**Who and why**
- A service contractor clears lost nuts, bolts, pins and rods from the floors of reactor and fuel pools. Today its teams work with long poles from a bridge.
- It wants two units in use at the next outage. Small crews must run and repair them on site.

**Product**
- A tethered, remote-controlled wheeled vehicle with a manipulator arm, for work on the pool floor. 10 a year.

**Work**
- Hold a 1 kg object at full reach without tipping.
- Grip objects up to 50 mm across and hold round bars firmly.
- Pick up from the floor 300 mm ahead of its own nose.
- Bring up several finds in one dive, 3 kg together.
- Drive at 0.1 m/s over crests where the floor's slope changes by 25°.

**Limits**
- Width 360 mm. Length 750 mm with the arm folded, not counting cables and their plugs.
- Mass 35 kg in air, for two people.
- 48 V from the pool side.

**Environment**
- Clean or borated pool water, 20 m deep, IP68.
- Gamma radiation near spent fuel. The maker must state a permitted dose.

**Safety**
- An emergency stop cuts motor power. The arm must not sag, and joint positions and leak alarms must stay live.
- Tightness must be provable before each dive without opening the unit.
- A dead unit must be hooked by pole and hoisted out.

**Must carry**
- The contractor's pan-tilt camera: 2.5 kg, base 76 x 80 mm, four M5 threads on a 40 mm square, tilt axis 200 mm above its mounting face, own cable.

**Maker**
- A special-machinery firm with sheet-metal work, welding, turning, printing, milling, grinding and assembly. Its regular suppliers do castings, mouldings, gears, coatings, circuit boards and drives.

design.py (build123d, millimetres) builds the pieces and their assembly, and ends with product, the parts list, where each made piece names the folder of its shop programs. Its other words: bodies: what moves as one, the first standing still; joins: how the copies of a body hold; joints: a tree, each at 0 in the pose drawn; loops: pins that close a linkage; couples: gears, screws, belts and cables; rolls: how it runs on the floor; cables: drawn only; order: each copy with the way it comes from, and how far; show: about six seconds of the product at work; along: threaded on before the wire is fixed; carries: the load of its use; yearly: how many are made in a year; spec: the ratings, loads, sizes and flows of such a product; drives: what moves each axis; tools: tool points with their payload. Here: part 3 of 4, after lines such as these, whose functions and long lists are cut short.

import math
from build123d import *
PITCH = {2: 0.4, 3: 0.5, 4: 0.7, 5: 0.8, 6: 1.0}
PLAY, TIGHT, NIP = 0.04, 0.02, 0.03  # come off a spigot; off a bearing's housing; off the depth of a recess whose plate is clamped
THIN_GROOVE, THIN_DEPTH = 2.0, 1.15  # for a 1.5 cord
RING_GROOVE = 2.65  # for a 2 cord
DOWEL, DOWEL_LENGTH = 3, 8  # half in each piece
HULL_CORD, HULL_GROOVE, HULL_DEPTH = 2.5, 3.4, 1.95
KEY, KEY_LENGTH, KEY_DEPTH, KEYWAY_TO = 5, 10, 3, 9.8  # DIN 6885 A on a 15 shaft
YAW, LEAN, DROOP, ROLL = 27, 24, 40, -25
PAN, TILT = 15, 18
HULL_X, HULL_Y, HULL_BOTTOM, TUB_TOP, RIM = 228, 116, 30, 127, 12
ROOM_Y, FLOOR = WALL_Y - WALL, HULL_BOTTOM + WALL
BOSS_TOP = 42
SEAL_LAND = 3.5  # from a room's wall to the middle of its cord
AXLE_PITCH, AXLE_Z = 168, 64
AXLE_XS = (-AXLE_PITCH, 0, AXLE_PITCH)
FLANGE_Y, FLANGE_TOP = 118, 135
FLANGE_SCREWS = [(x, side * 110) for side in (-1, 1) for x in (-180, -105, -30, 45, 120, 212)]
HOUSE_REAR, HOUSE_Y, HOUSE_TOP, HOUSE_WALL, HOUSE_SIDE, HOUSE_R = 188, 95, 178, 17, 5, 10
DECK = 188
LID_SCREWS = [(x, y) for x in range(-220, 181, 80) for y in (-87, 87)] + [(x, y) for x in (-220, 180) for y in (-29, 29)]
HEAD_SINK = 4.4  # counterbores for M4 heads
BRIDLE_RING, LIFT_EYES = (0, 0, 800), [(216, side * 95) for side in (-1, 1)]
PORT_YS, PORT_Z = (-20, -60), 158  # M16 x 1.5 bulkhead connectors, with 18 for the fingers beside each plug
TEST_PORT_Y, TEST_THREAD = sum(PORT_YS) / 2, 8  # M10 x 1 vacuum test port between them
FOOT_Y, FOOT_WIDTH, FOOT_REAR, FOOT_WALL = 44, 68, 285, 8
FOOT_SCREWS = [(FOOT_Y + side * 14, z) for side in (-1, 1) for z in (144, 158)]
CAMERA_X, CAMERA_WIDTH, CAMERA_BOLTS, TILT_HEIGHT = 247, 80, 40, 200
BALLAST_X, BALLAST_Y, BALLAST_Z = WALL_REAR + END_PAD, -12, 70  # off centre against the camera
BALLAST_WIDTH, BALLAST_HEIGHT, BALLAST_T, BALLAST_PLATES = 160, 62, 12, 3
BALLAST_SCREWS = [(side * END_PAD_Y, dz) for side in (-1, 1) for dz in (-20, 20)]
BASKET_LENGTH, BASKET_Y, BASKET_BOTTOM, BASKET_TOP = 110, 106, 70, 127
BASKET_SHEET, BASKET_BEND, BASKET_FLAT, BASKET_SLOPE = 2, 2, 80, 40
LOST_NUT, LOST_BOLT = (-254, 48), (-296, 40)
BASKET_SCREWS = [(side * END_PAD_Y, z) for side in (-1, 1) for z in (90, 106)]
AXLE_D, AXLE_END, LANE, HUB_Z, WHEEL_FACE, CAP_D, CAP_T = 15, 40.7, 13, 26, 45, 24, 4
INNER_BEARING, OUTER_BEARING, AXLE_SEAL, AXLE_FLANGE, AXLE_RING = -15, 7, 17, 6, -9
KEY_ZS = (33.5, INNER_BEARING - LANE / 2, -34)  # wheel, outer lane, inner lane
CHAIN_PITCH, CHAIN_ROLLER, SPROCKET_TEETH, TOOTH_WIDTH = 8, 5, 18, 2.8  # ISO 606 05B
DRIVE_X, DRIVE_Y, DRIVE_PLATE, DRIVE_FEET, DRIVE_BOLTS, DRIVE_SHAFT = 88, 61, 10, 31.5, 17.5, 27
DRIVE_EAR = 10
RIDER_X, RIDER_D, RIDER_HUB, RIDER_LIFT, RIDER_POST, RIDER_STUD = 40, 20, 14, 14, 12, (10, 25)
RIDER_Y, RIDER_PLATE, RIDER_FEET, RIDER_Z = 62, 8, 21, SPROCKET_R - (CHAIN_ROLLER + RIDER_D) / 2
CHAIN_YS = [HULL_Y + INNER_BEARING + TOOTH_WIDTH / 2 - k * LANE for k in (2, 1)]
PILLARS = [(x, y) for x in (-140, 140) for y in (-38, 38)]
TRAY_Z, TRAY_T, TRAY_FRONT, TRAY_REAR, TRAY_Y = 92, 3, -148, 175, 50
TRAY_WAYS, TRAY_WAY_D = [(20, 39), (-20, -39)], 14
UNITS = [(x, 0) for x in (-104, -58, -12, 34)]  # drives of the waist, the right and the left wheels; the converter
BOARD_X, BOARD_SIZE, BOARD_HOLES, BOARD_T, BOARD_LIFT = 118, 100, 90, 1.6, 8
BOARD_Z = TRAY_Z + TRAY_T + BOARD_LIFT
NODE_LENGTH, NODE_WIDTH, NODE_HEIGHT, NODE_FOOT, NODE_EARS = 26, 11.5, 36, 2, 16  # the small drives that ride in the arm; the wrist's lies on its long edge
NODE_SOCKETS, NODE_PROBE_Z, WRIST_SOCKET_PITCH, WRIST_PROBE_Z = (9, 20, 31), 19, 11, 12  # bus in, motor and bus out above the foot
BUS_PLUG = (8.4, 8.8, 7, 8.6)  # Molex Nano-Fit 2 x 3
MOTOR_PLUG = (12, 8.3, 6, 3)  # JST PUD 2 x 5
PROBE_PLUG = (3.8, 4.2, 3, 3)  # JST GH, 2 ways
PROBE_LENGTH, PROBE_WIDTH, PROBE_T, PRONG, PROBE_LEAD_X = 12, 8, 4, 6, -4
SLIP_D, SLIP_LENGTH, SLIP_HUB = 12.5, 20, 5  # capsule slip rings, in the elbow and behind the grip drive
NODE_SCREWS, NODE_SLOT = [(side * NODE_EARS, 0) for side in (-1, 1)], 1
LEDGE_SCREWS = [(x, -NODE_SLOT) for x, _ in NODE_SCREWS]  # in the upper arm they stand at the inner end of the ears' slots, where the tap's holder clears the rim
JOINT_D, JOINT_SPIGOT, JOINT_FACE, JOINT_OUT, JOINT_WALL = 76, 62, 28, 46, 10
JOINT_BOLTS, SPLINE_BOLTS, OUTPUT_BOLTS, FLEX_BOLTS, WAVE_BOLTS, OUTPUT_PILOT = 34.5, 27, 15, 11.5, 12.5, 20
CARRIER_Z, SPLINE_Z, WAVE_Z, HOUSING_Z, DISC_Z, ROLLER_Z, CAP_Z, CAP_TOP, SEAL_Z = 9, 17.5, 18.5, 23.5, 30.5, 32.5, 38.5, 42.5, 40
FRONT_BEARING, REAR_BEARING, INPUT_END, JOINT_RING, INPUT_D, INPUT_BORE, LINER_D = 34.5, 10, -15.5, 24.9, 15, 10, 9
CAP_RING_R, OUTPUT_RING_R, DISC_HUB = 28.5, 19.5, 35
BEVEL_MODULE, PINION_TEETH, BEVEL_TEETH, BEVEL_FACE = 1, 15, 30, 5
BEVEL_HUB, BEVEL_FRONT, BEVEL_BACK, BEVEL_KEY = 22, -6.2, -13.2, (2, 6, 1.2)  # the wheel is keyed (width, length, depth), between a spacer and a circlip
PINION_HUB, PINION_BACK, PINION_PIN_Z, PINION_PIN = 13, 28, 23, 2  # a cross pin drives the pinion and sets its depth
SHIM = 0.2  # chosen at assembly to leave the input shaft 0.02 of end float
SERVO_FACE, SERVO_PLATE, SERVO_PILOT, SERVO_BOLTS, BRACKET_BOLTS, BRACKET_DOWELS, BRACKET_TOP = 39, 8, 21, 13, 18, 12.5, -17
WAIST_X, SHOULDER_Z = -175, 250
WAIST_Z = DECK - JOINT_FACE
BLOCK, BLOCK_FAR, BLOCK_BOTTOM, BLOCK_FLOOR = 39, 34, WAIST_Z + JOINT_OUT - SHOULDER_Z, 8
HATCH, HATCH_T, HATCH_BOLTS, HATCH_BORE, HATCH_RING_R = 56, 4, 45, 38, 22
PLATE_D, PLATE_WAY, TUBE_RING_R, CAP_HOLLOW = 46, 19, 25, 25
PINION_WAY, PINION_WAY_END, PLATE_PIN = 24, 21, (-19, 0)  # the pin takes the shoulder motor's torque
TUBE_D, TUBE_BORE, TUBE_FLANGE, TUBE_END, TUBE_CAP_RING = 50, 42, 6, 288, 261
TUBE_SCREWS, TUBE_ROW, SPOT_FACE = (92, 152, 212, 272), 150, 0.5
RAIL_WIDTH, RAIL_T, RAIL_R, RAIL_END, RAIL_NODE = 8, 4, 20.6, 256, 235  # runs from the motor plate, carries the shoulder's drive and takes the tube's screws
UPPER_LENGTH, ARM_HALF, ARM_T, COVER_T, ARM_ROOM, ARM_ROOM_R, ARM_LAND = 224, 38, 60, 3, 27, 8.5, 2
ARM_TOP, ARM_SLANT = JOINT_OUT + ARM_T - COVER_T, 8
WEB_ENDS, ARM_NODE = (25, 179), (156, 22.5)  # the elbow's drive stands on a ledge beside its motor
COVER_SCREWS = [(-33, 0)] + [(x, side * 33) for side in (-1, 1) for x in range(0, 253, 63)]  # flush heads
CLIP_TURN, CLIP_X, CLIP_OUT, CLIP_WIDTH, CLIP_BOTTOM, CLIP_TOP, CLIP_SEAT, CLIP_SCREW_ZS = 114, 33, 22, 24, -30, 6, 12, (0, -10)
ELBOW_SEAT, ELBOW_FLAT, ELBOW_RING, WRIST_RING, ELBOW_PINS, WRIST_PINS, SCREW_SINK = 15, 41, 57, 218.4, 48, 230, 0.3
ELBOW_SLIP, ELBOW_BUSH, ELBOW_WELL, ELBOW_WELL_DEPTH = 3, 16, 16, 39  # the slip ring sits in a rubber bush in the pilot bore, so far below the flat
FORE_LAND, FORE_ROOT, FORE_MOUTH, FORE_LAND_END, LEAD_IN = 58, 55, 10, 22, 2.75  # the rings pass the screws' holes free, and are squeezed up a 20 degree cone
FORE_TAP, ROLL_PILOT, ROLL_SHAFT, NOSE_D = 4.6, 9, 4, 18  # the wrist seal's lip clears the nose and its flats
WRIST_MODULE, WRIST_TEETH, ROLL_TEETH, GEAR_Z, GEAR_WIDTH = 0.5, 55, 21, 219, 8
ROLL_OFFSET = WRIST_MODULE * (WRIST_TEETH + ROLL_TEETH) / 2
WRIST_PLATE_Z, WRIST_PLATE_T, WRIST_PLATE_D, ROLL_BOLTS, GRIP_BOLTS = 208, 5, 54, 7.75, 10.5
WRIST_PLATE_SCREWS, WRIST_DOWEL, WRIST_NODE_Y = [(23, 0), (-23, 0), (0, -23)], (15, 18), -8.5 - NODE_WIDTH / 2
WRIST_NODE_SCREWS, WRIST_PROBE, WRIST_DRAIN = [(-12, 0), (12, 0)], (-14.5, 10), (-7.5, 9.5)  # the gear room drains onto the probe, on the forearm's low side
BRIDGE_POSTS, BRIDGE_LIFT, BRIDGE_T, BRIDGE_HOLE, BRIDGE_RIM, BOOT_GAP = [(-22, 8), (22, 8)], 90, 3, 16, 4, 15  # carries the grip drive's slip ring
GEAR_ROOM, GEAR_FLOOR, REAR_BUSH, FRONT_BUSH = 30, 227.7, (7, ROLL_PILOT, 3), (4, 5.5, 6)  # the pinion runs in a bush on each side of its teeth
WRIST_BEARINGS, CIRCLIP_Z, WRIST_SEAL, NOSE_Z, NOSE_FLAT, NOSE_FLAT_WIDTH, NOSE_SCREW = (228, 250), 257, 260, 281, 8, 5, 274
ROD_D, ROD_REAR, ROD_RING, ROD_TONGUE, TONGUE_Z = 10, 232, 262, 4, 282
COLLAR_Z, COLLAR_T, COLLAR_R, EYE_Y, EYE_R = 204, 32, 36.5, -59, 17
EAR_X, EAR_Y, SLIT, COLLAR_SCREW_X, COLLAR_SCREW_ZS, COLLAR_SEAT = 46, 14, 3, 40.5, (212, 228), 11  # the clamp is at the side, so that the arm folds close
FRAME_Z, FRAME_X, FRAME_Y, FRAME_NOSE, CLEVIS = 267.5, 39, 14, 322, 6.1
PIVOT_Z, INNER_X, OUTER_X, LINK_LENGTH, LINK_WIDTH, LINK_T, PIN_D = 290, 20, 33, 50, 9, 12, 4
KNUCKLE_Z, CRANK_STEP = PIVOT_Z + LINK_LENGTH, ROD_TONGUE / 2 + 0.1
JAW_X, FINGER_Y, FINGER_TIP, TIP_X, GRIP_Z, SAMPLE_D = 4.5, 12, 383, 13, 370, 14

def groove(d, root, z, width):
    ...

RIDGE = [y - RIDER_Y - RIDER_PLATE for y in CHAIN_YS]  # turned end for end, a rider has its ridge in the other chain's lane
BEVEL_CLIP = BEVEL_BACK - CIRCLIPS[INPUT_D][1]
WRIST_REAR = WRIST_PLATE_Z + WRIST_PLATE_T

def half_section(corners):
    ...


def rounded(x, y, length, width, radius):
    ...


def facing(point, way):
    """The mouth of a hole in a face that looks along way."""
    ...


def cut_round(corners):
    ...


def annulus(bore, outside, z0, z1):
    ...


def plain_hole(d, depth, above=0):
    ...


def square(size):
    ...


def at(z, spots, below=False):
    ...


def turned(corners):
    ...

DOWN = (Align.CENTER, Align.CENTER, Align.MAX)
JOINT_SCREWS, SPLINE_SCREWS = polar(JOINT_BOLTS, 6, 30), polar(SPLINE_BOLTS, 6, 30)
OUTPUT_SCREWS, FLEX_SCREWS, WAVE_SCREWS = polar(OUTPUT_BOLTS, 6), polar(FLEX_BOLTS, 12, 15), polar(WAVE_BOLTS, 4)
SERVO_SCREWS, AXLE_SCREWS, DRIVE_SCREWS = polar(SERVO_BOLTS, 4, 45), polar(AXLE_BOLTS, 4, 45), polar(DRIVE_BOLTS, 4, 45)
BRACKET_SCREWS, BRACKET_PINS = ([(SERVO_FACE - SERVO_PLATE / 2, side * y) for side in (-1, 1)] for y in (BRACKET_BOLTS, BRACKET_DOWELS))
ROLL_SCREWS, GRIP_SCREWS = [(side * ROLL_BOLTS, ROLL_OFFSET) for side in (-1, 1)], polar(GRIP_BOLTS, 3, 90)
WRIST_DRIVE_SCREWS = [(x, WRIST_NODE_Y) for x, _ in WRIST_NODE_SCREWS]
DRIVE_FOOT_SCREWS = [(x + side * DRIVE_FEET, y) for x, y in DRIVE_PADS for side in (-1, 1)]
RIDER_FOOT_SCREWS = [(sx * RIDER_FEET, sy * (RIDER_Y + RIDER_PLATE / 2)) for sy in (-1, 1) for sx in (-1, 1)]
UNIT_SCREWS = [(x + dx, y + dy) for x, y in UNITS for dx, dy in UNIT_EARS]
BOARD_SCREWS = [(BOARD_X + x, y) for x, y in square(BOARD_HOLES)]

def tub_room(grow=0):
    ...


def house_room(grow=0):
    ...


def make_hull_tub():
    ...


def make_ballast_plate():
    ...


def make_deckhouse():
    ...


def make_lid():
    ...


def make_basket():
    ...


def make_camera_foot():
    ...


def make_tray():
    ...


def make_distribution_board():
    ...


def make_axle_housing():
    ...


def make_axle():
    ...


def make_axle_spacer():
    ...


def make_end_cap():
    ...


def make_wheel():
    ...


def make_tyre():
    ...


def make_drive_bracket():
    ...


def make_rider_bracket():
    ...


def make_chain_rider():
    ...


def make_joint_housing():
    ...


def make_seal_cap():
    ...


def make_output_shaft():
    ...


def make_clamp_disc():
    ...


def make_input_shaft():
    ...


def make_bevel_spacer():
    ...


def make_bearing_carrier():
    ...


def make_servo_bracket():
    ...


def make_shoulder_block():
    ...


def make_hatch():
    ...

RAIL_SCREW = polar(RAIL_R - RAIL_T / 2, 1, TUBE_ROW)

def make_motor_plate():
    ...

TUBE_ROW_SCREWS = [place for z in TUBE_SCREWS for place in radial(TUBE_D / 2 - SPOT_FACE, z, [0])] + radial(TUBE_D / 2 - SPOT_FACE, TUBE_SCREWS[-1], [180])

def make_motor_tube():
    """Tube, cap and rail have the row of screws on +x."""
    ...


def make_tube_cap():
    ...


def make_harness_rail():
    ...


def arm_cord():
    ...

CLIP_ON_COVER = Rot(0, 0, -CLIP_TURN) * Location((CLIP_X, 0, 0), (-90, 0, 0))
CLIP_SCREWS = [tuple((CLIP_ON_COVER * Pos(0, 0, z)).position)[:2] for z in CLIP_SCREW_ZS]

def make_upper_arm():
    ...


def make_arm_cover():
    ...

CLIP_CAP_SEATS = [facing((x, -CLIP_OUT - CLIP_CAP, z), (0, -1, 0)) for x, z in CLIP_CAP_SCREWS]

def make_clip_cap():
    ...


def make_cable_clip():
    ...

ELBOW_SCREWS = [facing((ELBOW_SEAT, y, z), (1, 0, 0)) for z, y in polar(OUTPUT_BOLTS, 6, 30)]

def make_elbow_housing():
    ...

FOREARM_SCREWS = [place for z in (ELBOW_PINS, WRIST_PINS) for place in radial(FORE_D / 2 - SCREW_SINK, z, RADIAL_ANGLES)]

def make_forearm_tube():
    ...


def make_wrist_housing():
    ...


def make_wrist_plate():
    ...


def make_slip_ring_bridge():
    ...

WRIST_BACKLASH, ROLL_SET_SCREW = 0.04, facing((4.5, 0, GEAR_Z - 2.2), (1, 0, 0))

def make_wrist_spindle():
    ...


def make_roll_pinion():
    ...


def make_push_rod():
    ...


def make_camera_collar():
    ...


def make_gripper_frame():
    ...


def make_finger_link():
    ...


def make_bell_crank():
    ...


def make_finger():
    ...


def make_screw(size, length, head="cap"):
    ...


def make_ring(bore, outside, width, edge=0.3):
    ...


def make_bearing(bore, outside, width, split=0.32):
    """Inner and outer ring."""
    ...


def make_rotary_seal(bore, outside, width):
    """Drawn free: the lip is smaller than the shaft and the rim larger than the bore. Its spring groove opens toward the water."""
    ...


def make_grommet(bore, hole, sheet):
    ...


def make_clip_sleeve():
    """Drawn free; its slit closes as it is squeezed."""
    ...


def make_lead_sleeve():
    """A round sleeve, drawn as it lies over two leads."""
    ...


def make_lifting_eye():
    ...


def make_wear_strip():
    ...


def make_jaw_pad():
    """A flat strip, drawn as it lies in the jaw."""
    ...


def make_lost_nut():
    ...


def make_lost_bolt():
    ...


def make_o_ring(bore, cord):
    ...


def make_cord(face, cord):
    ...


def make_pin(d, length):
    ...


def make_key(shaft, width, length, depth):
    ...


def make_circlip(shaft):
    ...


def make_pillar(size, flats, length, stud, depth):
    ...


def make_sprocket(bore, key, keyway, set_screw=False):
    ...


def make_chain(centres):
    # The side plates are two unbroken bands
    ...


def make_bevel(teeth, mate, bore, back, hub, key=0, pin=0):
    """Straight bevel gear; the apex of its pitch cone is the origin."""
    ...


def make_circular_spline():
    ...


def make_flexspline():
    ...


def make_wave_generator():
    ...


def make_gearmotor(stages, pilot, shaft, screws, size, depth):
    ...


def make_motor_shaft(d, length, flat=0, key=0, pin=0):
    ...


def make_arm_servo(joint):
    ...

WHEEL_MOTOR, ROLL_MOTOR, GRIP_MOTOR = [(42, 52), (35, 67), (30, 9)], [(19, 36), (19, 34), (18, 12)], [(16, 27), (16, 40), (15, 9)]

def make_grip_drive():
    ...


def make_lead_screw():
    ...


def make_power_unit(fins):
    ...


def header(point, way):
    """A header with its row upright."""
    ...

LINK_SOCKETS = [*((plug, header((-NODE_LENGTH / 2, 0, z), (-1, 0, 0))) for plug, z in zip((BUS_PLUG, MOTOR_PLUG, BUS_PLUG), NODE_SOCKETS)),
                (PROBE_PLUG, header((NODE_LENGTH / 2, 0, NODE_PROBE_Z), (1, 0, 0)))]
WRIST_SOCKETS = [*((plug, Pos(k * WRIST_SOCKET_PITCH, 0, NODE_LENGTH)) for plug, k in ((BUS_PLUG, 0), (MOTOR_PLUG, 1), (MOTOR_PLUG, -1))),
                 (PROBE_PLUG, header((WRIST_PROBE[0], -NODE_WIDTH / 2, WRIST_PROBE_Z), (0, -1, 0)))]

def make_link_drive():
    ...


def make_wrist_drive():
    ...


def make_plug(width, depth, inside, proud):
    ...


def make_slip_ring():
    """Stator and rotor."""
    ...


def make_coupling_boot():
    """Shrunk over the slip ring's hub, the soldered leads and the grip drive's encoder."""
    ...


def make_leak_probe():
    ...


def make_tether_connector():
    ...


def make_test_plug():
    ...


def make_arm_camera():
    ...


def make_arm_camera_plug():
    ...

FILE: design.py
CAMERA_SOCKET = Location((-22, -51, 15), (0, 0, -12)) * Rot(0, 90, 0)


def make_camera_base():
    with BuildPart() as base:
        extrude(rounded(0, 0, 2 * (FOOT_REAR - CAMERA_X), CAMERA_WIDTH, 3), 28)
        revolve(half_section([(0, 28), (70, 28), (70, 55, 2), (30, 55), (30, 66), (0, 66)]), Axis.Z)
        with Locations(CAMERA_SOCKET):
            with Locations((0, 7, 0)):
                Box(20, 24, 12, align=DOWN)
            Cylinder(10, 12, align=DOWN)
            plain_hole(14, 9)
        with Locations(at(0, square(CAMERA_BOLTS), below=True)):
            plain_hole(5, 10)
    return base.part


def make_camera_yoke():
    with BuildPart() as yoke:
        with BuildSketch(Plane.XZ):
            with Locations((0, TILT_HEIGHT)):
                Circle(46)
            Polygon((-38, 55.5), (38, 55.5), (46, 66), (46, TILT_HEIGHT), (-46, TILT_HEIGHT), (-46, 66), align=None)
        extrude(amount=46, both=True)
        extrude(rounded(0, 0, 92.2, 92.2, 9), TILT_HEIGHT + 50, mode=Mode.INTERSECT)
        with Locations(Location((0, 0, TILT_HEIGHT), (90, 0, 0))):
            Cylinder(74, 72, mode=Mode.SUBTRACT)
            Cylinder(10.1, 86, mode=Mode.SUBTRACT)
        with Locations([facing((0, side * 46, TILT_HEIGHT), (0, side, 0)) for side in (-1, 1)]):
            cut_round(annulus(52, 55, -1, 0))
        with Locations(facing((0, 0, 55.5), (0, 0, -1))):
            plain_hole(30.2, 10.6)
    return yoke.part


def make_camera_head():
    with BuildPart() as head:
        with BuildSketch(Plane.XZ):
            with BuildLine():
                for side in (-1, 1):
                    ThreePointArc((-54, side * 24), (0, side * 41), (54, side * 24))
                    Line((side * 54, -24), (side * 54, 24))
            make_face()
        extrude(amount=33, both=True)
        chamfer(head.edges().filter_by(GeomType.CIRCLE), 6)  # the crown's bevels
        for x in (-65, 53):
            extrude(Plane.YZ.offset(x) * rounded(0, 0, 71, 58, 9), 12)
        with Locations(Rot(90, 0, 0)):
            Cylinder(10, 85.8)
            Cylinder(28, 71.6)
        with Locations(facing((-65, 0, 0), (-1, 0, 0))):
            cut_round([(0, 0), (40, 0), (34, -4), (0, -4)])  # lens
            with GridLocations(52, 36, 2, 2):
                plain_hole(10, 2)  # lamps
        with Locations(at(29, [(59, side * 16) for side in (-1, 1)])):  # the rear cap's flush screws
            cut_round(annulus(5.5, 6.5, -1.5, 0))
            plain_hole(2.5, 1.5)
    return head.part


def make_camera_plug():
    return turned([(0, -8), (14, -8, 0.6), (14, 0), (18, 0), (18, 14), (20, 14, 0.5), (20, 36, 0.5), (17, 36), (17, 40), (19, 40, 0.5),
                   *groove(19, 17.5, 52, 2), *groove(19, 17.5, 66, 2), (19, 78, 0.5), (0, 78)])


def make_plug_sleeve():
    return turned([(0, 78), (19, 78), (19, 130), (12, 190), (0, 190)])


def make_sample_rod():
    return turned([(0, -14), (SAMPLE_D, -14, 1.5), (SAMPLE_D, 126, 1.5), (0, 126)])


# ---------------------------------------------------------------- where things stand
SIDES = (Rot(0, 0, 0), Rot(0, 0, 180))  # left, right
AXLES = [side * Location((x, -HULL_Y, AXLE_Z), (90, 0, 0)) for side in SIDES for x in AXLE_XS]
LANES = (Pos(0, 0, INNER_BEARING), Pos(0, 0, INNER_BEARING - LANE))
SPROCKETS = [(3 * side + axle, lane) for side in (0, 1) for axle, lane in ((0, 1), (1, 0), (1, 1), (2, 0), (2, 1))]
DRIVES = [side * Location((DRIVE_X, -DRIVE_Y, AXLE_Z), (90, 0, 0)) for side in SIDES]
IN_CHAIN = Pos(0, 0, TOOTH_WIDTH / 2 - LANE)
CHAINS = [AXLES[middle] * Pos(way * AXLE_PITCH / 2, 0, 0) * LANES[lane] * IN_CHAIN for middle in (1, 4) for way, lane in ((1, 0), (-1, 1))]
MOTOR_CHAINS = [AXLES[end] * Pos((DRIVE_X - AXLE_PITCH) / 2, 0, 0) * LANES[1] * IN_CHAIN for end in (2, 5)]
BALLAST = facing((BALLAST_X, 0, BALLAST_Z), (1, 0, 0))
FLIP = Rot(180, 0, 0)

RIDER_BRACKETS = [side * Location((0, -RIDER_Y, AXLE_Z), (90, 0, 0)) for side in SIDES]
RIDER_STUDS = [bracket * Pos(side * RIDER_X, RIDER_Z, RIDER_PLATE) for bracket in RIDER_BRACKETS for side in (-1, 1)]
RIDERS = [stud * Pos(0, 0, sum(RIDGE)) * FLIP if k % 2 else stud for k, stud in enumerate(RIDER_STUDS)]

WAIST = Pos(WAIST_X, 0, WAIST_Z)
TURRET = Location((WAIST_X, 0, SHOULDER_Z), (0, 0, -YAW))
TUBE = TURRET * Rot(0, 90, 0)
RAIL = TUBE * Rot(0, 0, TUBE_ROW)
SHOULDER = TURRET * Rot(90, 0, 0)
UPPER = SHOULDER * Rot(0, 0, 90 + LEAN)
ELBOW = UPPER * Location((UPPER_LENGTH, 0, JOINT_OUT + JOINT_FACE), (0, 180, 0))
CLIP = UPPER * Pos(0, 0, ARM_TOP + COVER_T) * CLIP_ON_COVER
BEND = 90 + DROOP - LEAN
FORE = UPPER * Location((UPPER_LENGTH, 0, 0), (0, 0, BEND)) * Rot(0, 90, 0)
HAND = FORE * Rot(0, 0, ROLL)
JAWS = [HAND * side for side in SIDES]
JOINTS = [WAIST, SHOULDER, ELBOW]
OUTPUTS = [WAIST * Rot(0, 0, -YAW), UPPER * Rot(0, 0, 180), FORE * Location((-JOINT_OUT - JOINT_FACE, 0, 0), (0, 90, 0)) * Rot(0, 0, 30)]
PINIONS = [joint * Rot(0, 90, 0) for joint in JOINTS]
SERVOS = [pinion * Pos(0, 0, SERVO_FACE) * FLIP for pinion in PINIONS]
ROLL_MOTOR_AT = FORE * Pos(0, ROLL_OFFSET, WRIST_PLATE_Z)
ROLL_PINION_AT = FORE * Location((0, ROLL_OFFSET, 0), (0, 0, -90 + 180 / ROLL_TEETH + (90 - ROLL) * WRIST_TEETH / ROLL_TEETH))
GRIP_DRIVE_AT = HAND * Pos(0, 0, GEAR_Z - 2.5)
NODES = [RAIL * Location((RAIL_R - RAIL_T, 0, RAIL_NODE), (0, -90, 0)), UPPER * Pos(*ARM_NODE, JOINT_OUT + JOINT_WALL), FORE * Pos(0, WRIST_NODE_Y, WRIST_PLATE_Z) * FLIP]
BUS_PLUGS, MOTOR_PLUGS, PROBE_PLUGS = ([node * place for node, sockets in zip(NODES, (LINK_SOCKETS, LINK_SOCKETS, WRIST_SOCKETS)) for plug, place in sockets if plug == kind]
                                       for kind in (BUS_PLUG, MOTOR_PLUG, PROBE_PLUG))
# A leak probe reaches to the low side of each room: motor tube, upper arm, forearm and hull
PROBES = [NODES[0] * header((0, -NODE_WIDTH / 2, NODE_PROBE_Z - PROBE_LEAD_X), (0, -1, 0)), UPPER * Location((-24, 3, JOINT_OUT + JOINT_WALL), (0, 0, -90)),
          FORE * Location((*WRIST_PROBE, WRIST_PLATE_Z), (0, 0, 90)) * FLIP, Location((0, 0, FLOOR), (0, 0, 180))]
ROLL_REAR, GRIP_REAR = WRIST_PLATE_Z - sum(s[1] for s in ROLL_MOTOR), GEAR_Z - 2.5 - sum(s[1] for s in GRIP_MOTOR)
SLIP_RINGS = [FORE * facing((ELBOW_SLIP - JOINT_FACE, 0, 0), (-1, 0, 0)), FORE * Pos(0, 0, GRIP_REAR - BOOT_GAP)]
BRIDGE = FORE * Pos(0, 0, WRIST_PLATE_Z - BRIDGE_LIFT - BRIDGE_T)
CAMERA = Pos(CAMERA_X, FOOT_Y, HOUSE_TOP)
YOKE = CAMERA * Rot(0, 0, -PAN)
HEAD = YOKE * Location((0, 0, TILT_HEIGHT), (0, -TILT, 0))
THIN_RING = 0.75 - THIN_DEPTH  # a 1.5 cord's middle, from the face that holds it


def on(frames, places):
    return [frame * place for frame in frames for place in places]


def lift(frames, z):
    return on(frames, [Pos(0, 0, z)])


if __name__ == "__main__":
    m3x6, m3x10, m3x20, m4x10, m4x12, m4x16, m5x16 = (make_screw(*s) for s in ((3, 6), (3, 10), (3, 20), (4, 10), (4, 12), (4, 16), (5, 16)))
    sunk_m3x8, sunk_m3x10, set_m4x6 = make_screw(3, 8, "sunk"), make_screw(3, 10, "sunk"), make_screw(4, 6, "set")
    axle_inner, axle_outer = make_bearing(15, 32, 9)
    input_inner, input_outer = make_bearing(15, 24, 5)
    front_inner, front_outer = make_bearing(12, 18, 4)
    gear_inner, gear_outer = make_bearing(20, 27, 4)
    wrist_inner, wrist_outer = make_bearing(20, 32, 7)
    roller_inner, roller_outer = make_bearing(40, 51, 5, 0.48)
    slip_stator, slip_rotor = make_slip_ring()
    axle_bearings = on(AXLES, [Pos(0, 0, INNER_BEARING), Pos(0, 0, OUTER_BEARING)])
    end_caps = on(AXLES, [Pos(0, 0, WHEEL_FACE - CAP_T), Pos(0, 0, INNER_BEARING - 2 * LANE) * FLIP])
    servo_shaft, dowel = make_motor_shaft(6, 21, pin=SERVO_FACE - PINION_PIN_Z), make_pin(DOWEL, DOWEL_LENGTH)
    across = lambda x, y, z: Location((x, y, z), (90, 0, 0))

    def each(piece, places):
        return [place * piece for place in places]

    assembly = Compound(children=[
        Location() * make_hull_tub(),  # Hull tub-1
        Pos(0, 0, TUB_TOP - HULL_DEPTH + HULL_CORD / 2) * make_cord(tub_room(SEAL_LAND), HULL_CORD),  # Tub cord-1
        Location() * make_deckhouse(),  # Deckhouse-1
        *each(m4x10, at(FLANGE_TOP - HEAD_SINK, FLANGE_SCREWS)),  # Flange screw
        Pos(0, 0, HOUSE_TOP - HULL_DEPTH + HULL_CORD / 2) * make_cord(house_room(SEAL_LAND), HULL_CORD),  # Lid cord-1
        Location() * make_lid(),  # Lid-1
        *each(m4x12, at(DECK - HEAD_SINK, LID_SCREWS)),  # Lid screw
        *each(make_lifting_eye(), at(FLANGE_TOP, LIFT_EYES)),  # Lifting eye
        *each(make_tether_connector(), [facing((HOUSE_REAR, y, PORT_Z), (1, 0, 0)) for y in PORT_YS]),  # Tether connector
        facing((HOUSE_REAR, TEST_PORT_Y, PORT_Z), (1, 0, 0)) * make_test_plug(),  # Test plug-1
        *each(make_ballast_plate(), [BALLAST * Pos(0, 0, k * BALLAST_T) for k in range(BALLAST_PLATES)]),  # Ballast plate
        *each(make_screw(4, 45), on([BALLAST], at(BALLAST_PLATES * BALLAST_T, BALLAST_SCREWS))),  # Ballast screw
        Pos(-HULL_X, 0, 0) * make_basket(),  # Basket-1
        *each(make_screw(4, 10, "button"), [facing((-HULL_X - BASKET_SHEET, y, z), (-1, 0, 0)) for y, z in BASKET_SCREWS]),  # Basket screw
        Pos(*LOST_NUT, BASKET_BOTTOM + BASKET_SHEET) * make_lost_nut(),  # Lost nut-1
        Pos(*LOST_BOLT, BASKET_BOTTOM + BASKET_SHEET) * make_lost_bolt(),  # Lost bolt-1

        *each(make_axle_housing(), AXLES),  # Axle housing
        *each(make_o_ring(39, 2), lift(AXLES, AXLE_RING + RING_GROOVE / 2)),  # Axle O-ring
        *each(m4x12, on(AXLES, at(AXLE_FLANGE, AXLE_SCREWS))),  # Axle housing screw
        *each(axle_outer, axle_bearings),  # Axle bearing outer
        *each(axle_inner, axle_bearings),  # Axle bearing inner
        *each(make_rotary_seal(20, 35, 7), lift(AXLES, AXLE_SEAL)),  # Axle seal
        *each(make_axle(), AXLES),  # Axle
        *each(make_axle_spacer(), lift(AXLES, OUTER_BEARING - LANE) + lift(AXLES[::3], INNER_BEARING - LANE)),  # Axle spacer
        *each(make_key(AXLE_D, KEY, KEY_LENGTH, KEY_DEPTH), lift(AXLES, KEY_ZS[0]) + [AXLES[k] * Pos(0, 0, KEY_ZS[1 + lane]) for k, lane in SPROCKETS]),  # Key
        *each(make_wheel(), AXLES),  # Wheel
        *each(make_tyre(), AXLES),  # Tyre
        *each(make_end_cap(), end_caps),  # End cap
        *each(make_screw(5, 12, "sunk"), lift(end_caps, CAP_T)),  # End screw
        *each(make_sprocket(AXLE_D, KEY, KEYWAY_TO), [AXLES[k] * LANES[lane] for k, lane in SPROCKETS]),  # Sprocket
        *each(make_chain(AXLE_PITCH), CHAINS),  # Axle chain
        *each(make_chain(AXLE_PITCH - DRIVE_X), MOTOR_CHAINS),  # Motor chain
        *each(make_drive_bracket(), DRIVES),  # Drive bracket
        *each(m4x16, at(BOSS_TOP + DRIVE_EAR, DRIVE_FOOT_SCREWS)),  # Drive bracket screw
        *each(make_gearmotor(WHEEL_MOTOR, (27.98, 2), 12, DRIVE_SCREWS, 4, 8), DRIVES),  # Wheel motor
        *each(make_motor_shaft(12, DRIVE_SHAFT, key=4), DRIVES),  # Wheel motor shaft
        *each(m4x12, on(DRIVES, at(DRIVE_PLATE - HEAD_SINK, DRIVE_SCREWS))),  # Wheel motor screw
        *each(make_sprocket(12, 4, 7.8, set_screw=True), lift(DRIVES, DRIVE_SHAFT)),  # Motor sprocket
        *each(set_m4x6, on(DRIVES, [facing((0, 13.5, DRIVE_SHAFT - 5), (0, 1, 0))])),  # Sprocket set screw
        *each(make_wear_strip(), on(SIDES, [Pos(0, -sum(CHAIN_YS) / 2, FLOOR)])),  # Wear strip
        *each(make_rider_bracket(), RIDER_BRACKETS),  # Rider bracket
        *each(m4x16, at(BOSS_TOP + DRIVE_EAR, RIDER_FOOT_SCREWS)),  # Rider bracket screw
        *each(make_ring(5, *RIDER_STUD), RIDER_STUDS),  # Rider stud
        *each(make_chain_rider(), RIDERS),  # Chain rider
        *each(m5x16, on(RIDER_STUDS, [Pos(0, 0, -RIDER_PLATE) * FLIP])),  # Rider screw

        *each(make_leak_probe(), PROBES),  # Leak probe
        *each(make_pillar(4, 7, TRAY_Z - BOSS_TOP, 6, 9), at(BOSS_TOP, PILLARS)),  # Pillar
        Pos(0, 0, TRAY_Z) * make_tray(),  # Tray-1
        *each(make_grommet(10, TRAY_WAY_D, TRAY_T), at(TRAY_Z, TRAY_WAYS)),  # Grommet
        *each(m4x10, at(TRAY_Z + TRAY_T, PILLARS)),  # Tray screw
        *each(make_power_unit(False), at(TRAY_Z + TRAY_T, UNITS[:3])),  # Servo drive
        Pos(*UNITS[3], TRAY_Z + TRAY_T) * make_power_unit(True),  # Converter-1
        *each(m3x6, at(TRAY_Z + TRAY_T + 3, UNIT_SCREWS)),  # Unit screw
        *each(make_pillar(3, 5.5, BOARD_LIFT, 4, 6), at(TRAY_Z + TRAY_T, BOARD_SCREWS)),  # Board spacer
        Pos(BOARD_X, 0, BOARD_Z) * make_distribution_board(),  # Distribution board-1
        *each(m3x6, at(BOARD_Z + BOARD_T, BOARD_SCREWS)),  # Board screw

        *each(make_joint_housing(), JOINTS),  # Joint housing
        *each(make_o_ring(59.5, 1.5), lift(JOINTS, JOINT_RING + THIN_GROOVE / 2)),  # Spigot O-ring
        *each(make_o_ring(2 * CAP_RING_R - 1.5, 1.5), lift(JOINTS, CAP_Z + THIN_RING)),  # Cap O-ring
        *each(make_seal_cap(), JOINTS),  # Seal cap
        *each(make_rotary_seal(45, 55, 5), lift(JOINTS, SEAL_Z)),  # Joint seal
        *each(m3x20, on(JOINTS, at(CAP_TOP, JOINT_SCREWS))),  # Cartridge screw
        *each(roller_outer, lift(JOINTS, ROLLER_Z)),  # Crossed roller outer
        *each(roller_inner, lift(JOINTS, ROLLER_Z)),  # Crossed roller inner
        *each(make_output_shaft(), OUTPUTS),  # Output shaft
        *each(make_o_ring(2 * OUTPUT_RING_R - 1.5, 1.5), lift(JOINTS, JOINT_OUT + THIN_RING)),  # Output O-ring
        *each(make_ring(LINER_D - 1, LINER_D - PLAY, JOINT_OUT + 2 - INPUT_END, 0.15), lift(JOINTS, INPUT_END)),  # Cable liner
        *each(make_clamp_disc(), OUTPUTS),  # Clamp disc
        *each(make_flexspline(), OUTPUTS),  # Flexspline
        *each(m3x10, on(OUTPUTS, at(DISC_Z - 2, FLEX_SCREWS, below=True))),  # Flexspline screw
        *each(make_circular_spline(), JOINTS),  # Circular spline
        *each(make_wave_generator(), JOINTS),  # Wave generator
        *each(sunk_m3x8, on(JOINTS, at(HOUSING_Z, WAVE_SCREWS))),  # Wave screw
        *each(make_input_shaft(), JOINTS),  # Input shaft
        *each(turned(annulus(12.05, 13.5, FRONT_BEARING - SHIM, FRONT_BEARING)), JOINTS),  # Shim
        *each(input_outer, lift(JOINTS, REAR_BEARING)),  # Input bearing outer
        *each(input_inner, lift(JOINTS, REAR_BEARING)),  # Input bearing inner
        *each(front_outer, lift(JOINTS, FRONT_BEARING)),  # Front bearing outer
        *each(front_inner, lift(JOINTS, FRONT_BEARING)),  # Front bearing inner
        *each(make_bearing_carrier(), JOINTS),  # Bearing carrier
        *each(m3x20, on(JOINTS, at(CARRIER_Z, SPLINE_SCREWS, below=True))),  # Carrier screw
        *each(make_bevel_spacer(), JOINTS),  # Bevel spacer
        *each(make_key(INPUT_D, *BEVEL_KEY), lift(JOINTS, (BEVEL_FRONT + BEVEL_BACK) / 2)),  # Bevel key
        *each(make_bevel(BEVEL_TEETH, PINION_TEETH, INPUT_D + 0.02, -BEVEL_BACK, BEVEL_HUB, key=BEVEL_KEY[0]), on(JOINTS, [FLIP])),  # Bevel wheel
        *each(make_circlip(INPUT_D), lift(JOINTS, BEVEL_CLIP)),  # Bevel circlip
        *each(make_bevel(PINION_TEETH, BEVEL_TEETH, 6, PINION_BACK, PINION_HUB, pin=PINION_PIN_Z), PINIONS),  # Bevel pinion
        *each(make_pin(PINION_PIN, 12), on(PINIONS, [facing((-6, 0, PINION_PIN_Z), (1, 0, 0))])),  # Pinion pin
        SERVOS[0] * make_arm_servo("Waist"),  # Waist servo-1
        SERVOS[0] * servo_shaft,  # Waist servo shaft-1
        SERVOS[1] * make_arm_servo("Shoulder"),  # Shoulder servo-1
        SERVOS[1] * servo_shaft,  # Shoulder servo shaft-1
        SERVOS[2] * make_arm_servo("Elbow"),  # Elbow servo-1
        SERVOS[2] * servo_shaft,  # Elbow servo shaft-1
        *each(make_screw(3, 12, "sunk"), on(SERVOS, at(SERVO_PLATE, SERVO_SCREWS))),  # Servo screw
        *each(make_servo_bracket(), JOINTS[::2]),  # Servo bracket
        *each(make_screw(3, 40), on(JOINTS[::2], at(BRACKET_TOP, BRACKET_SCREWS, below=True))),  # Servo bracket screw
        *each(dowel, on(JOINTS[::2], at(JOINT_FACE - JOINT_WALL - DOWEL_LENGTH / 2, BRACKET_PINS))),  # Bracket dowel
        *each(make_link_drive(), NODES[:2]),  # Link drive
        NODES[2] * make_wrist_drive(),  # Wrist drive-1
        *each(make_screw(2, 6), on([NODES[0]], at(NODE_FOOT, NODE_SCREWS)) + on([NODES[1]], at(NODE_FOOT, LEDGE_SCREWS)) + on([FORE], at(WRIST_REAR - 2.2, WRIST_DRIVE_SCREWS))),  # Drive screw
        *each(make_plug(*BUS_PLUG), BUS_PLUGS),  # Lead plug
        *each(make_plug(*MOTOR_PLUG), MOTOR_PLUGS),  # Motor plug
        *each(make_plug(*PROBE_PLUG), PROBE_PLUGS),  # Probe plug
        *each(slip_stator, SLIP_RINGS),  # Slip ring stator
        *each(slip_rotor, SLIP_RINGS),  # Slip ring rotor

        TURRET * make_shoulder_block(),  # Shoulder block-1
        *each(make_screw(4, 14), on([TURRET], at(BLOCK_BOTTOM + BLOCK_FLOOR, OUTPUT_SCREWS))),  # Waist screw
        TURRET * Pos(0, 0, BLOCK + THIN_RING) * make_o_ring(2 * HATCH_RING_R - 1.5, 1.5),  # Hatch O-ring-1
        TURRET * Pos(0, 0, BLOCK) * make_hatch(),  # Hatch-1
        *each(sunk_m3x10, on([TURRET], at(BLOCK + HATCH_T, square(HATCH_BOLTS)))),  # Hatch screw
        TUBE * Pos(*PLATE_PIN, BLOCK - SERVO_PLATE - 5) * make_pin(DOWEL, 10),  # Plate pin-1
        TUBE * Pos(0, 0, SERVO_FACE) * make_motor_plate(),  # Motor plate-1
        TUBE * Pos(0, PLATE_WAY, SERVO_FACE) * make_lead_sleeve(),  # Lead sleeve-1
        TUBE * Pos(0, 0, BLOCK + THIN_RING) * make_o_ring(2 * TUBE_RING_R - 1.5, 1.5),  # Tube O-ring-1
        RAIL * make_motor_tube(),  # Motor tube-1
        *each(make_screw(3, 12), on([TUBE], at(BLOCK + TUBE_FLANGE, square(HATCH_BOLTS)))),  # Tube flange screw
        RAIL * make_harness_rail(),  # Harness rail-1
        *each(make_screw(2, 10), on([TUBE], at(SERVO_FACE - SERVO_PLATE + 2.2, RAIL_SCREW, below=True))),  # Rail screw
        RAIL * make_tube_cap(),  # Tube cap-1
        TUBE * Pos(0, 0, TUBE_CAP_RING + RING_GROOVE / 2) * make_o_ring(40, 2),  # Tube cap O-ring-1
        *each(make_screw(3, 8), on([RAIL], TUBE_ROW_SCREWS)),  # Tube screw

        UPPER * make_upper_arm(),  # Upper arm-1
        *each(m4x16, on([UPPER], at(JOINT_OUT + JOINT_WALL, OUTPUT_SCREWS))),  # Shoulder screw
        UPPER * Pos(0, 0, ARM_TOP + THIN_RING) * make_cord(arm_cord(), 1.5),  # Cover cord-1
        UPPER * Pos(0, 0, ARM_TOP) * make_arm_cover(),  # Arm cover-1
        *each(sunk_m3x8, on([UPPER], at(ARM_TOP + COVER_T, COVER_SCREWS))),  # Cover screw
        CLIP * make_cable_clip(),  # Cable clip-1
        CLIP * Pos(0, -CLIP_OUT, 0) * make_clip_sleeve(),  # Clip sleeve-1
        *each(m3x20, on([UPPER], at(ARM_TOP + COVER_T + CLIP_SEAT, CLIP_SCREWS))),  # Clip screw
        CLIP * make_clip_cap(),  # Clip cap-1
        *each(make_screw(3, 16), on([CLIP], CLIP_CAP_SEATS)),  # Clip cap screw

        FORE * make_elbow_housing(),  # Elbow housing-1
        SLIP_RINGS[0] * Pos(0, 0, -ELBOW_BUSH) * make_ring(SLIP_D - 0.5, OUTPUT_PILOT + 0.5, ELBOW_BUSH, 0.6),  # Slip ring bush-1
        *each(make_ring(4.1, 7, 1, 0.1), on([FORE], ELBOW_SCREWS)),  # Sealing washer
        *each(make_screw(4, 50), lift(on([FORE], ELBOW_SCREWS), 1)),  # Elbow screw
        *each(make_o_ring(FORE_ROOT, 2), [FORE * Pos(0, 0, z + RING_GROOVE / 2) for z in (ELBOW_RING, WRIST_RING)]),  # Forearm O-ring
        FORE * make_forearm_tube(),  # Forearm tube-1
        *each(make_screw(3, 6, "sunk"), on([FORE], FOREARM_SCREWS)),  # Forearm screw
        FORE * make_wrist_housing(),  # Wrist housing-1
        FORE * Pos(0, 0, WRIST_BEARINGS[0]) * gear_outer,  # Gear bearing outer-1
        FORE * Pos(0, 0, WRIST_BEARINGS[0]) * gear_inner,  # Gear bearing inner-1
        FORE * Pos(0, 0, WRIST_BEARINGS[1]) * wrist_outer,  # Wrist bearing outer-1
        FORE * Pos(0, 0, WRIST_BEARINGS[1]) * wrist_inner,  # Wrist bearing inner-1
        FORE * Pos(0, 0, WRIST_SEAL) * make_rotary_seal(20, 35, 6),  # Wrist seal-1
        FORE * make_wrist_plate(),  # Wrist plate-1
        FORE * Pos(*WRIST_DOWEL, WRIST_REAR - DOWEL_LENGTH / 2) * dowel,  # Wrist dowel-1
        FORE * Pos(0, ROLL_OFFSET, WRIST_REAR - REAR_BUSH[2]) * make_ring(*REAR_BUSH, 0.2),  # Rear bush-1
        FORE * Pos(0, ROLL_OFFSET, GEAR_FLOOR) * make_ring(*FRONT_BUSH, 0.2),  # Front bush-1
        *each(m3x10, on([FORE], at(WRIST_PLATE_Z, WRIST_PLATE_SCREWS, below=True))),  # Wrist plate screw
        ROLL_MOTOR_AT * make_gearmotor(ROLL_MOTOR, (ROLL_PILOT - 0.02, 2), ROLL_SHAFT, [(x, 0) for x, _ in ROLL_SCREWS], 2, 4.5),  # Roll motor-1
        ROLL_PINION_AT * Pos(0, 0, WRIST_PLATE_Z) * make_motor_shaft(ROLL_SHAFT - 0.02, 12, flat=1.5),  # Roll motor shaft-1
        *each(make_screw(2, 6), on([FORE], at(WRIST_REAR - 2.2, ROLL_SCREWS))),  # Roll motor screw
        ROLL_PINION_AT * make_roll_pinion(),  # Roll pinion-1
        ROLL_PINION_AT * ROLL_SET_SCREW * make_screw(3, 3, "set"),  # Roll set screw-1
        HAND * make_wrist_spindle(),  # Wrist spindle-1
        HAND * Pos(0, 0, CIRCLIP_Z) * make_circlip(20),  # Circlip-1
        GRIP_DRIVE_AT * make_grip_drive(),  # Grip drive-1
        GRIP_DRIVE_AT * make_lead_screw(),  # Lead screw-1
        *each(make_screw(2, 6), on([GRIP_DRIVE_AT], at(0, GRIP_SCREWS, below=True))),  # Grip drive screw
        SLIP_RINGS[1] * make_coupling_boot(),  # Coupling boot-1
        *each(make_pillar(3, 5.5, BRIDGE_LIFT, 5, 7), on([FORE], at(WRIST_PLATE_Z, BRIDGE_POSTS, below=True))),  # Bridge pillar
        BRIDGE * make_slip_ring_bridge(),  # Slip ring bridge-1
        BRIDGE * make_grommet(SLIP_D - 0.5, BRIDGE_HOLE, BRIDGE_T),  # Bridge grommet-1
        *each(make_screw(3, 8), on([BRIDGE], at(0, BRIDGE_POSTS, below=True))),  # Bridge screw
        HAND * make_push_rod(),  # Push rod-1
        HAND * Pos(0, 0, ROD_RING + THIN_GROOVE / 2) * make_o_ring(7.5, 1.5),  # Rod O-ring-1
        HAND * across(0, LINK_T / 2, PIVOT_Z) * make_pin(PIN_D, LINK_T),  # Rod pin-1
        HAND * make_gripper_frame(),  # Gripper frame-1
        *each(set_m4x6, on(JAWS, [facing((0, FRAME_Y, NOSE_SCREW), (0, 1, 0))])),  # Frame set screw
        *each(make_pin(PIN_D, 2 * FRAME_Y), on(JAWS, [across(x, FRAME_Y, PIVOT_Z) for x in (INNER_X, OUTER_X)])),  # Frame pin
        *each(make_bell_crank(), on(JAWS, [Pos(INNER_X, 0, PIVOT_Z)])),  # Bell crank
        *each(make_finger_link(), on(JAWS, [Pos(OUTER_X, 0, PIVOT_Z)])),  # Finger link
        *each(make_jaw_pad(), JAWS),  # Jaw pad
        *each(make_finger(), JAWS),  # Finger
        *each(make_pin(PIN_D, 2 * FINGER_Y), on(JAWS, [across(x, FINGER_Y, KNUCKLE_Z) for x in (INNER_X, OUTER_X)])),  # Finger pin
        HAND * across(0, 0, GRIP_Z) * make_sample_rod(),  # Sample rod-1
        FORE * make_camera_collar(),  # Camera collar-1
        *each(make_screw(4, 20), [FORE * facing((COLLAR_SCREW_X, COLLAR_SEAT, z), (0, 1, 0)) for z in COLLAR_SCREW_ZS]),  # Collar screw
        FORE * Pos(0, EYE_Y, 0) * make_arm_camera(),  # Arm camera-1
        FORE * Pos(0, EYE_Y, 0) * make_arm_camera_plug(),  # Arm camera plug-1
        FORE * facing((0, EYE_Y - EYE_R, COLLAR_Z + COLLAR_T / 2), (0, -1, 0)) * make_screw(4, 5, "set"),  # Camera set screw-1

        Location() * make_camera_foot(),  # Camera foot-1
        *each(m5x16, [facing((HOUSE_REAR + FOOT_WALL, y, z), (1, 0, 0)) for y, z in FOOT_SCREWS]),  # Foot screw
        CAMERA * make_camera_base(),  # Camera base-1
        *each(m5x16, on([CAMERA], at(-FOOT_WALL, square(CAMERA_BOLTS), below=True))),  # Camera screw
        YOKE * make_camera_yoke(),  # Camera yoke-1
        HEAD * make_camera_head(),  # Camera head-1
        CAMERA * CAMERA_SOCKET * make_camera_plug(),  # Camera plug-1
        CAMERA * CAMERA_SOCKET * make_plug_sleeve(),  # Plug sleeve-1
    ])

# ---------------------------------------------------------------- the product


def nth(name, k, size=1):
    """The copies of a piece in its k-th set of that size."""
    return [f"{name}-{k * size + i + 1}" for i in range(size)]


def one(name, k=0):
    return f"{name}-{k + 1}"


def spot(frame, x=0, y=0, z=0):
    return [round(v, 3) for v in (frame * Pos(x, y, z)).position]

def way(frame, x=0, y=0, z=1):
    return [round(v, 5) for v in ((frame * Pos(x, y, z)).position - frame.position).normalized()]


def made(material, finish, *names):
    return {name: {"folder": name.lower().replace(" ", "_"), "material": material, "finish": finish} for name in names}


def bought(what, finish, material, **grams):
    return {name.replace("_", " "): {"bought": what, "finish": finish, "material": material, "grams": g} for name, g in grams.items()}


def standard(what, *names, finish="stainless steel"):
    return {name: {"bought": what, "finish": finish} for name in names}


def seal(what, *names):
    return {name: {"bought": what, "finish": "black rubber", "material": "rubber EPDM"} for name in names}


def thread(d, start, end, male=False, pitch=None):
    return {"male": male, "d": d, "pitch": pitch or PITCH[d], "from": list(start), "to": list(end)}


ALUMINIUM, STAINLESS, SILVER, STEEL = "aluminium 6061-T6", "stainless steel 316", "aluminium", "stainless steel"
BEARING_STEEL = "bearing steel 100Cr6"
MAIN_CAMERA = "radiation-resistant underwater pan-tilt-zoom camera with motors and lamps, 24 V 30 W"
CAMERA_PLUG = "underwater plug M14 x 1 with moulded bend-relief sleeve"
PIECES = {
    **made(ALUMINIUM, "#17191d anodised", "Hull tub"),
    **made(ALUMINIUM, SILVER, "Deckhouse", "Lid", "Cable clip", "Camera foot", "Axle housing", "Axle spacer", "End cap", "Wheel", "Drive bracket", "Joint housing", "Seal cap", "Bearing carrier",
           "Servo bracket", "Shoulder block", "Hatch", "Motor plate", "Motor tube", "Tube cap", "Harness rail", "Upper arm", "Arm cover", "Elbow housing", "Forearm tube",
           "Wrist housing", "Wrist plate", "Gripper frame", "Camera collar", "Rider bracket", "Bevel spacer"),
    **made("aluminium 5052-H32", SILVER, "Basket", "Tray"),
    **made(STAINLESS, STEEL, "Axle", "Output shaft", "Clamp disc", "Input shaft", "Wrist spindle", "Ballast plate"),
    **made("aluminium 7075-T6", "#8d949a anodised", "Bell crank", "Finger link", "Finger"),
    **made("phosphor bronze", "bronze", "Push rod", "Roll pinion"),
    **made("acetal (POM)", "white plastic", "Chain rider"),
    **made("rubber EPDM", "black rubber", "Tyre"),
    **made("FR4", "green plastic", "Distribution board"),
    **made(ALUMINIUM, SILVER, "Clip cap", "Slip ring bridge"),
    # Screws are A4-80 and go in with medium threadlocker; the flexspline's, in the dry, are 12.9.
    **standard("ISO4762 M2x6", "Roll motor screw", "Grip drive screw", "Drive screw"),
    **standard("ISO4762 M2x10", "Rail screw"),
    **standard("ISO4762 M3x6", "Unit screw", "Board screw"),
    **standard("ISO4762 M3x8", "Bridge screw"),
    **standard("ISO4762 M3x10", "Flexspline screw", finish="blackened steel"),
    **standard("ISO4762 M3x10", "Wrist plate screw"),
    **standard("ISO4762 M3x12", "Tube flange screw"),
    **standard("ISO4762 M3x16", "Clip cap screw"),
    **standard("ISO4762 M3x20", "Cartridge screw", "Carrier screw", "Clip screw"),
    **standard("ISO4762 M3x40", "Servo bracket screw"),
    **standard("ISO4762 M4x10", "Flange screw", "Tray screw"),
    **standard("ISO4762 M4x12", "Lid screw", "Axle housing screw", "Wheel motor screw"),
    **standard("ISO4762 M4x14", "Waist screw"),
    **standard("ISO4762 M4x16", "Drive bracket screw", "Rider bracket screw", "Shoulder screw"),
    **standard("ISO4762 M4x20", "Collar screw"),
    **standard("ISO4762 M4x45", "Ballast screw"),
    **standard("ISO4762 M4x50", "Elbow screw"),
    **standard("ISO4762 M5x16", "Foot screw", "Camera screw", "Rider screw"),
    **standard("ISO7380 M4x10", "Basket screw"),
    **standard("ISO10642 M3x6", "Forearm screw"),
    **standard("ISO10642 M3x8", "Wave screw", "Cover screw"),
    **standard("ISO10642 M3x10", "Hatch screw"),
    **standard("ISO10642 M3x12", "Servo screw"),
    **standard("ISO10642 M5x12", "End screw"),
    **standard("ISO4026 M3x3", "Roll set screw"),
    **standard("ISO4026 M4x5", "Camera set screw"),
    **standard("ISO4026 M4x6", "Sprocket set screw", "Frame set screw"),
    **standard(f"ISO2338 {PINION_PIN}x12", "Pinion pin"),
    **standard(f"ISO2338 {DOWEL}x{DOWEL_LENGTH}", "Bracket dowel", "Wrist dowel"),
    **standard("ISO2338 3x10", "Plate pin"),
    **standard(f"ISO2338 {PIN_D}x{LINK_T}", "Rod pin"),
    **standard(f"ISO2338 {PIN_D}x{2 * FINGER_Y}", "Finger pin"),
    **standard(f"ISO2338 {PIN_D}x{2 * FRAME_Y}", "Frame pin"),
    **bought("BEARING 6002", STEEL, BEARING_STEEL, Axle_bearing_outer=20, Axle_bearing_inner=10),
    **bought("BEARING 6802", STEEL, BEARING_STEEL, Input_bearing_outer=4.5, Input_bearing_inner=2.5),
    **bought("BEARING 6804", STEEL, BEARING_STEEL, Wrist_bearing_outer=11, Wrist_bearing_inner=7),
    **bought("ball bearing 6701, 12x18x4", STEEL, BEARING_STEEL, Front_bearing_outer=2, Front_bearing_inner=1.1),
    **bought("ball bearing 6704, 20x27x4", STEEL, BEARING_STEEL, Gear_bearing_outer=3.5, Gear_bearing_inner=2.4),
    **bought("self-lubricating polymer bush 7x9x3", "grey plastic", "PA6-GF30", Rear_bush=0.1),
    **bought("self-lubricating polymer bush 4x5.5x6", "grey plastic", "PA6-GF30", Front_bush=0.1),
    **seal("ORING 39x2", "Axle O-ring"),
    **seal("ORING 40x2", "Tube cap O-ring"),
    **seal("ORING 55x2", "Forearm O-ring"),
    **seal("ORING 59.5x1.5", "Spigot O-ring"),
    **seal("ORING 55.5x1.5", "Cap O-ring"),
    **seal("ORING 48.5x1.5", "Tube O-ring"),
    **seal("ORING 42.5x1.5", "Hatch O-ring"),
    **seal("ORING 37.5x1.5", "Output O-ring"),
    **seal("ORING 7.5x1.5", "Rod O-ring"),
    **seal("endless EPDM O-ring cord 2.5, 1229 long", "Tub cord"),
    **seal("endless EPDM O-ring cord 2.5, 1081 long", "Lid cord"),
    **seal("endless EPDM O-ring cord 1.5, 646 long", "Cover cord"),
    # Gears, chains, lips and the washed-out crossed roller bearings take polyglycol grease, since mineral grease swells EPDM
    **bought("pressure shaft seal 20x35x7, 5 bar, dirt lip, stainless spring", "black rubber", "rubber EPDM", Axle_seal=6),
    **bought("pressure shaft seal 20x35x6, 5 bar, dirt lip, stainless spring", "black rubber", "rubber EPDM", Wrist_seal=5),
    **bought("pressure shaft seal 45x55x5, 5 bar, dirt lip, stainless spring", "black rubber", "rubber EPDM", Joint_seal=6),
    **seal("push-in grommet 10 x 14 for 3 mm sheet", "Grommet"),
    **seal("slit rubber sleeve 8 x 11 with collar", "Clip sleeve"),
    **seal("slit rubber sleeve 5 x 9, 14 long", "Lead sleeve"),
    **seal("rubber bush 12 x 20.5, 16 long", "Slip ring bush"),
    **seal("push-in grommet 12 x 16 for 3 mm sheet", "Bridge grommet"),
    **seal("EPDM rubber strip 24 x 1, 41 long", "Jaw pad"),
    **bought("adhesive-lined heat-shrink tube 16 / 4, 22 long", "black plastic", "LDPE", Coupling_boot=0.6),
    **bought("self-adhesive polyamide wear tape 22 x 1", "white plastic", "PA6", Wear_strip=8),
    **bought("round spacer 10 x 25, tapped M5", STEEL, STAINLESS, Rider_stud=12),
    **bought("stainless collar eye bolt M6 x 20, eye 16 x 28, working load 70 kg", STEEL, STAINLESS, Lifting_eye=28),
    **bought("bonded sealing washer 4.1x7x1, EPDM", STEEL, STAINLESS, Sealing_washer=0.2),
    **bought("socket sealing screw M3x8 with an EPDM O-ring under its head, 10 bar", STEEL, STAINLESS, Tube_screw=0.8),  # its ring is undrawn
    **bought("shim ring 12 x 13.5, 0.1 to 0.3 thick", STEEL, "stainless spring steel 301", Shim=0.05),
    **bought("stainless tube 9 x 0.5, ends rounded", STEEL, STAINLESS, Cable_liner=6.5),
    **bought("parallel key DIN 6885 A 5x5x10", STEEL, STAINLESS, Key=2),
    **bought("parallel key DIN 6885 A 2x2x6", STEEL, STAINLESS, Bevel_key=0.2),
    **bought("circlip DIN 471 20x1.2", STEEL, "stainless spring steel 301", Circlip=1.3),
    **bought("circlip DIN 471 15x1", STEEL, "stainless spring steel 301", Bevel_circlip=0.7),
    **bought("sprocket 05B, 18 teeth, hub turned to 28, bore 15 with keyway", "blackened steel", "steel C45", Sprocket=60),
    **bought("sprocket 05B, 18 teeth, hub turned to 28, bore 12 with keyway and set screw", "blackened steel", "steel C45", Motor_sprocket=66),
    **bought("roller chain ISO 606 05B-1, 60 links", "steel", "steel C45", Axle_chain=86),
    **bought("roller chain ISO 606 05B-1, 38 links", "steel", "steel C45", Motor_chain=55),
    **bought("DC servo gearmotor 48 V 80 W, planetary 156:1, 15 N m, encoder 1000 lines", "black paint", "steel C45", Wheel_motor=780, Wheel_motor_shaft=30),
    **bought("DC servo gearmotor 48 V 60 W, planetary 5.3:1, cross-drilled shaft, 48 V spring brake, absolute multi-turn encoder without battery", "black paint", "steel C45", Waist_servo=490, Waist_servo_shaft=6),
    **bought("DC servo gearmotor 48 V 90 W, planetary 7.5:1, cross-drilled shaft, 48 V spring brake, absolute multi-turn encoder without battery", "black paint", "steel C45", Shoulder_servo=620, Shoulder_servo_shaft=6),
    **bought("DC servo gearmotor 48 V 60 W, planetary 5.3:1, cross-drilled shaft, 48 V spring brake, absolute multi-turn encoder without battery", "black paint", "steel C45", Elbow_servo=490, Elbow_servo_shaft=6),
    **bought("DC servo gearmotor 48 V 11 W, planetary 186:1, 0.8 N m (1.1 peak), absolute multi-turn encoder without battery", "black paint", "steel C45", Roll_motor=105, Roll_motor_shaft=2),
    **bought("DC servo spindle drive 48 V 10 W, planetary 19:1, lead screw M6 x 1, 315 N, encoder 500 lines", "black paint", STAINLESS, Grip_drive=85, Lead_screw=8),
    # The reducer's teeth and oval cam, and the rolling elements of all bearings, are undrawn
    **bought("flat strain wave reducer set, size 17, 100:1, hollow, boss 28.5 with 12 holes", "steel", "alloy steel 42CrMo4", Circular_spline=60, Flexspline=10, Wave_generator=34),
    **bought("crossed roller bearing RAU4005, 40x51x5", "steel", BEARING_STEEL, Crossed_roller_outer=15, Crossed_roller_inner=12),
    **bought("bevel gear module 1, 30 teeth, hardened, hub shortened, bore 15 with keyway", "blackened steel", "steel C45", Bevel_wheel=19),
    **bought("bevel gear module 1, 15 teeth, hardened, bore 6 with cross hole", "blackened steel", "steel C45", Bevel_pinion=14),
    **bought("servo drive 60 V 5 A, CANopen, brake output", "black plastic", "aluminium 6061-T6", Servo_drive=58),
    **bought("miniature servo drive 60 V 3 A, CANopen, 6.5 A bus in and out, brake output, analogue input", "black plastic", ALUMINIUM, Link_drive=22),
    **bought("miniature two-axis servo drive 60 V 2 x 1 A, CANopen, analogue input", "black plastic", ALUMINIUM, Wrist_drive=22),
    **bought("keyed latching crimp plug Molex Nano-Fit 2 x 3, 2.5 pitch, 6.5 A", "black plastic", "PA6", Lead_plug=1.2),
    **bought("keyed latching crimp plug JST PUD 2 x 5, 2.0 pitch, 3 A", "white plastic", "PA6", Motor_plug=0.9),
    **bought("keyed latching crimp plug JST GH, 2 ways, 1.25 pitch, 1 A", "white plastic", "PA6", Probe_plug=0.1),
    **bought("capsule slip ring 12.5 x 20, 12 ways of 2 A, gold contacts, with leads", "black plastic", "PA6", Slip_ring_stator=6, Slip_ring_rotor=2),
    **bought("isolated DC-DC converter 48 V to 24 V 30 W, current limited", "black paint", "aluminium 6061-T6", Converter=70),
    **bought("conductive leak probe, self-adhesive", "white plastic", "ABS", Leak_probe=1),
    **bought("hex pillar M3 x 90, male-female", SILVER, ALUMINIUM, Bridge_pillar=6),
    **bought("hex pillar M4 x 50, male-female", SILVER, ALUMINIUM, Pillar=6),
    **bought("hex spacer M3 x 8, male-female", "brass", "brass C360", Board_spacer=1.6),
    **bought("underwater bulkhead connector M16 x 1.5 with O-ring and moulded plug, 600 V 15 A", "black rubber", STAINLESS, Tether_connector=65),
    **bought("screw plug DIN 908 M10 x 1 with sealing ring", STEEL, STAINLESS, Test_plug=6),
    **bought("radiation-resistant underwater camera 24 x 84, 12 V 2 W", "grey paint", STAINLESS, Arm_camera=90),
    **bought("moulded underwater plug for the arm camera", "black plastic", "PVC", Arm_camera_plug=12),
    **bought(CAMERA_PLUG, "chrome", STAINLESS, Camera_plug=90),
    **bought(CAMERA_PLUG, "black plastic", "PVC", Plug_sleeve=30),
    **bought(MAIN_CAMERA, SILVER, ALUMINIUM, Camera_base=600),
    **bought(MAIN_CAMERA, "black paint", ALUMINIUM, Camera_yoke=1100, Camera_head=800),
    **bought("retrieved object: lost nut", "steel", "mild steel S235", Lost_nut=64),
    **bought("retrieved object: lost bolt", "steel", "mild steel S235", Lost_bolt=21),
    **bought("retrieved object: rod 14 x 140", "#b4c832 plastic", "PVC", Sample_rod=30),
}
PIECES["Sample rod"]["prop"] = PIECES["Lost nut"]["prop"] = PIECES["Lost bolt"]["prop"] = True
PIECES["Circlip"]["flexible"] = PIECES["Bevel circlip"]["flexible"] = True
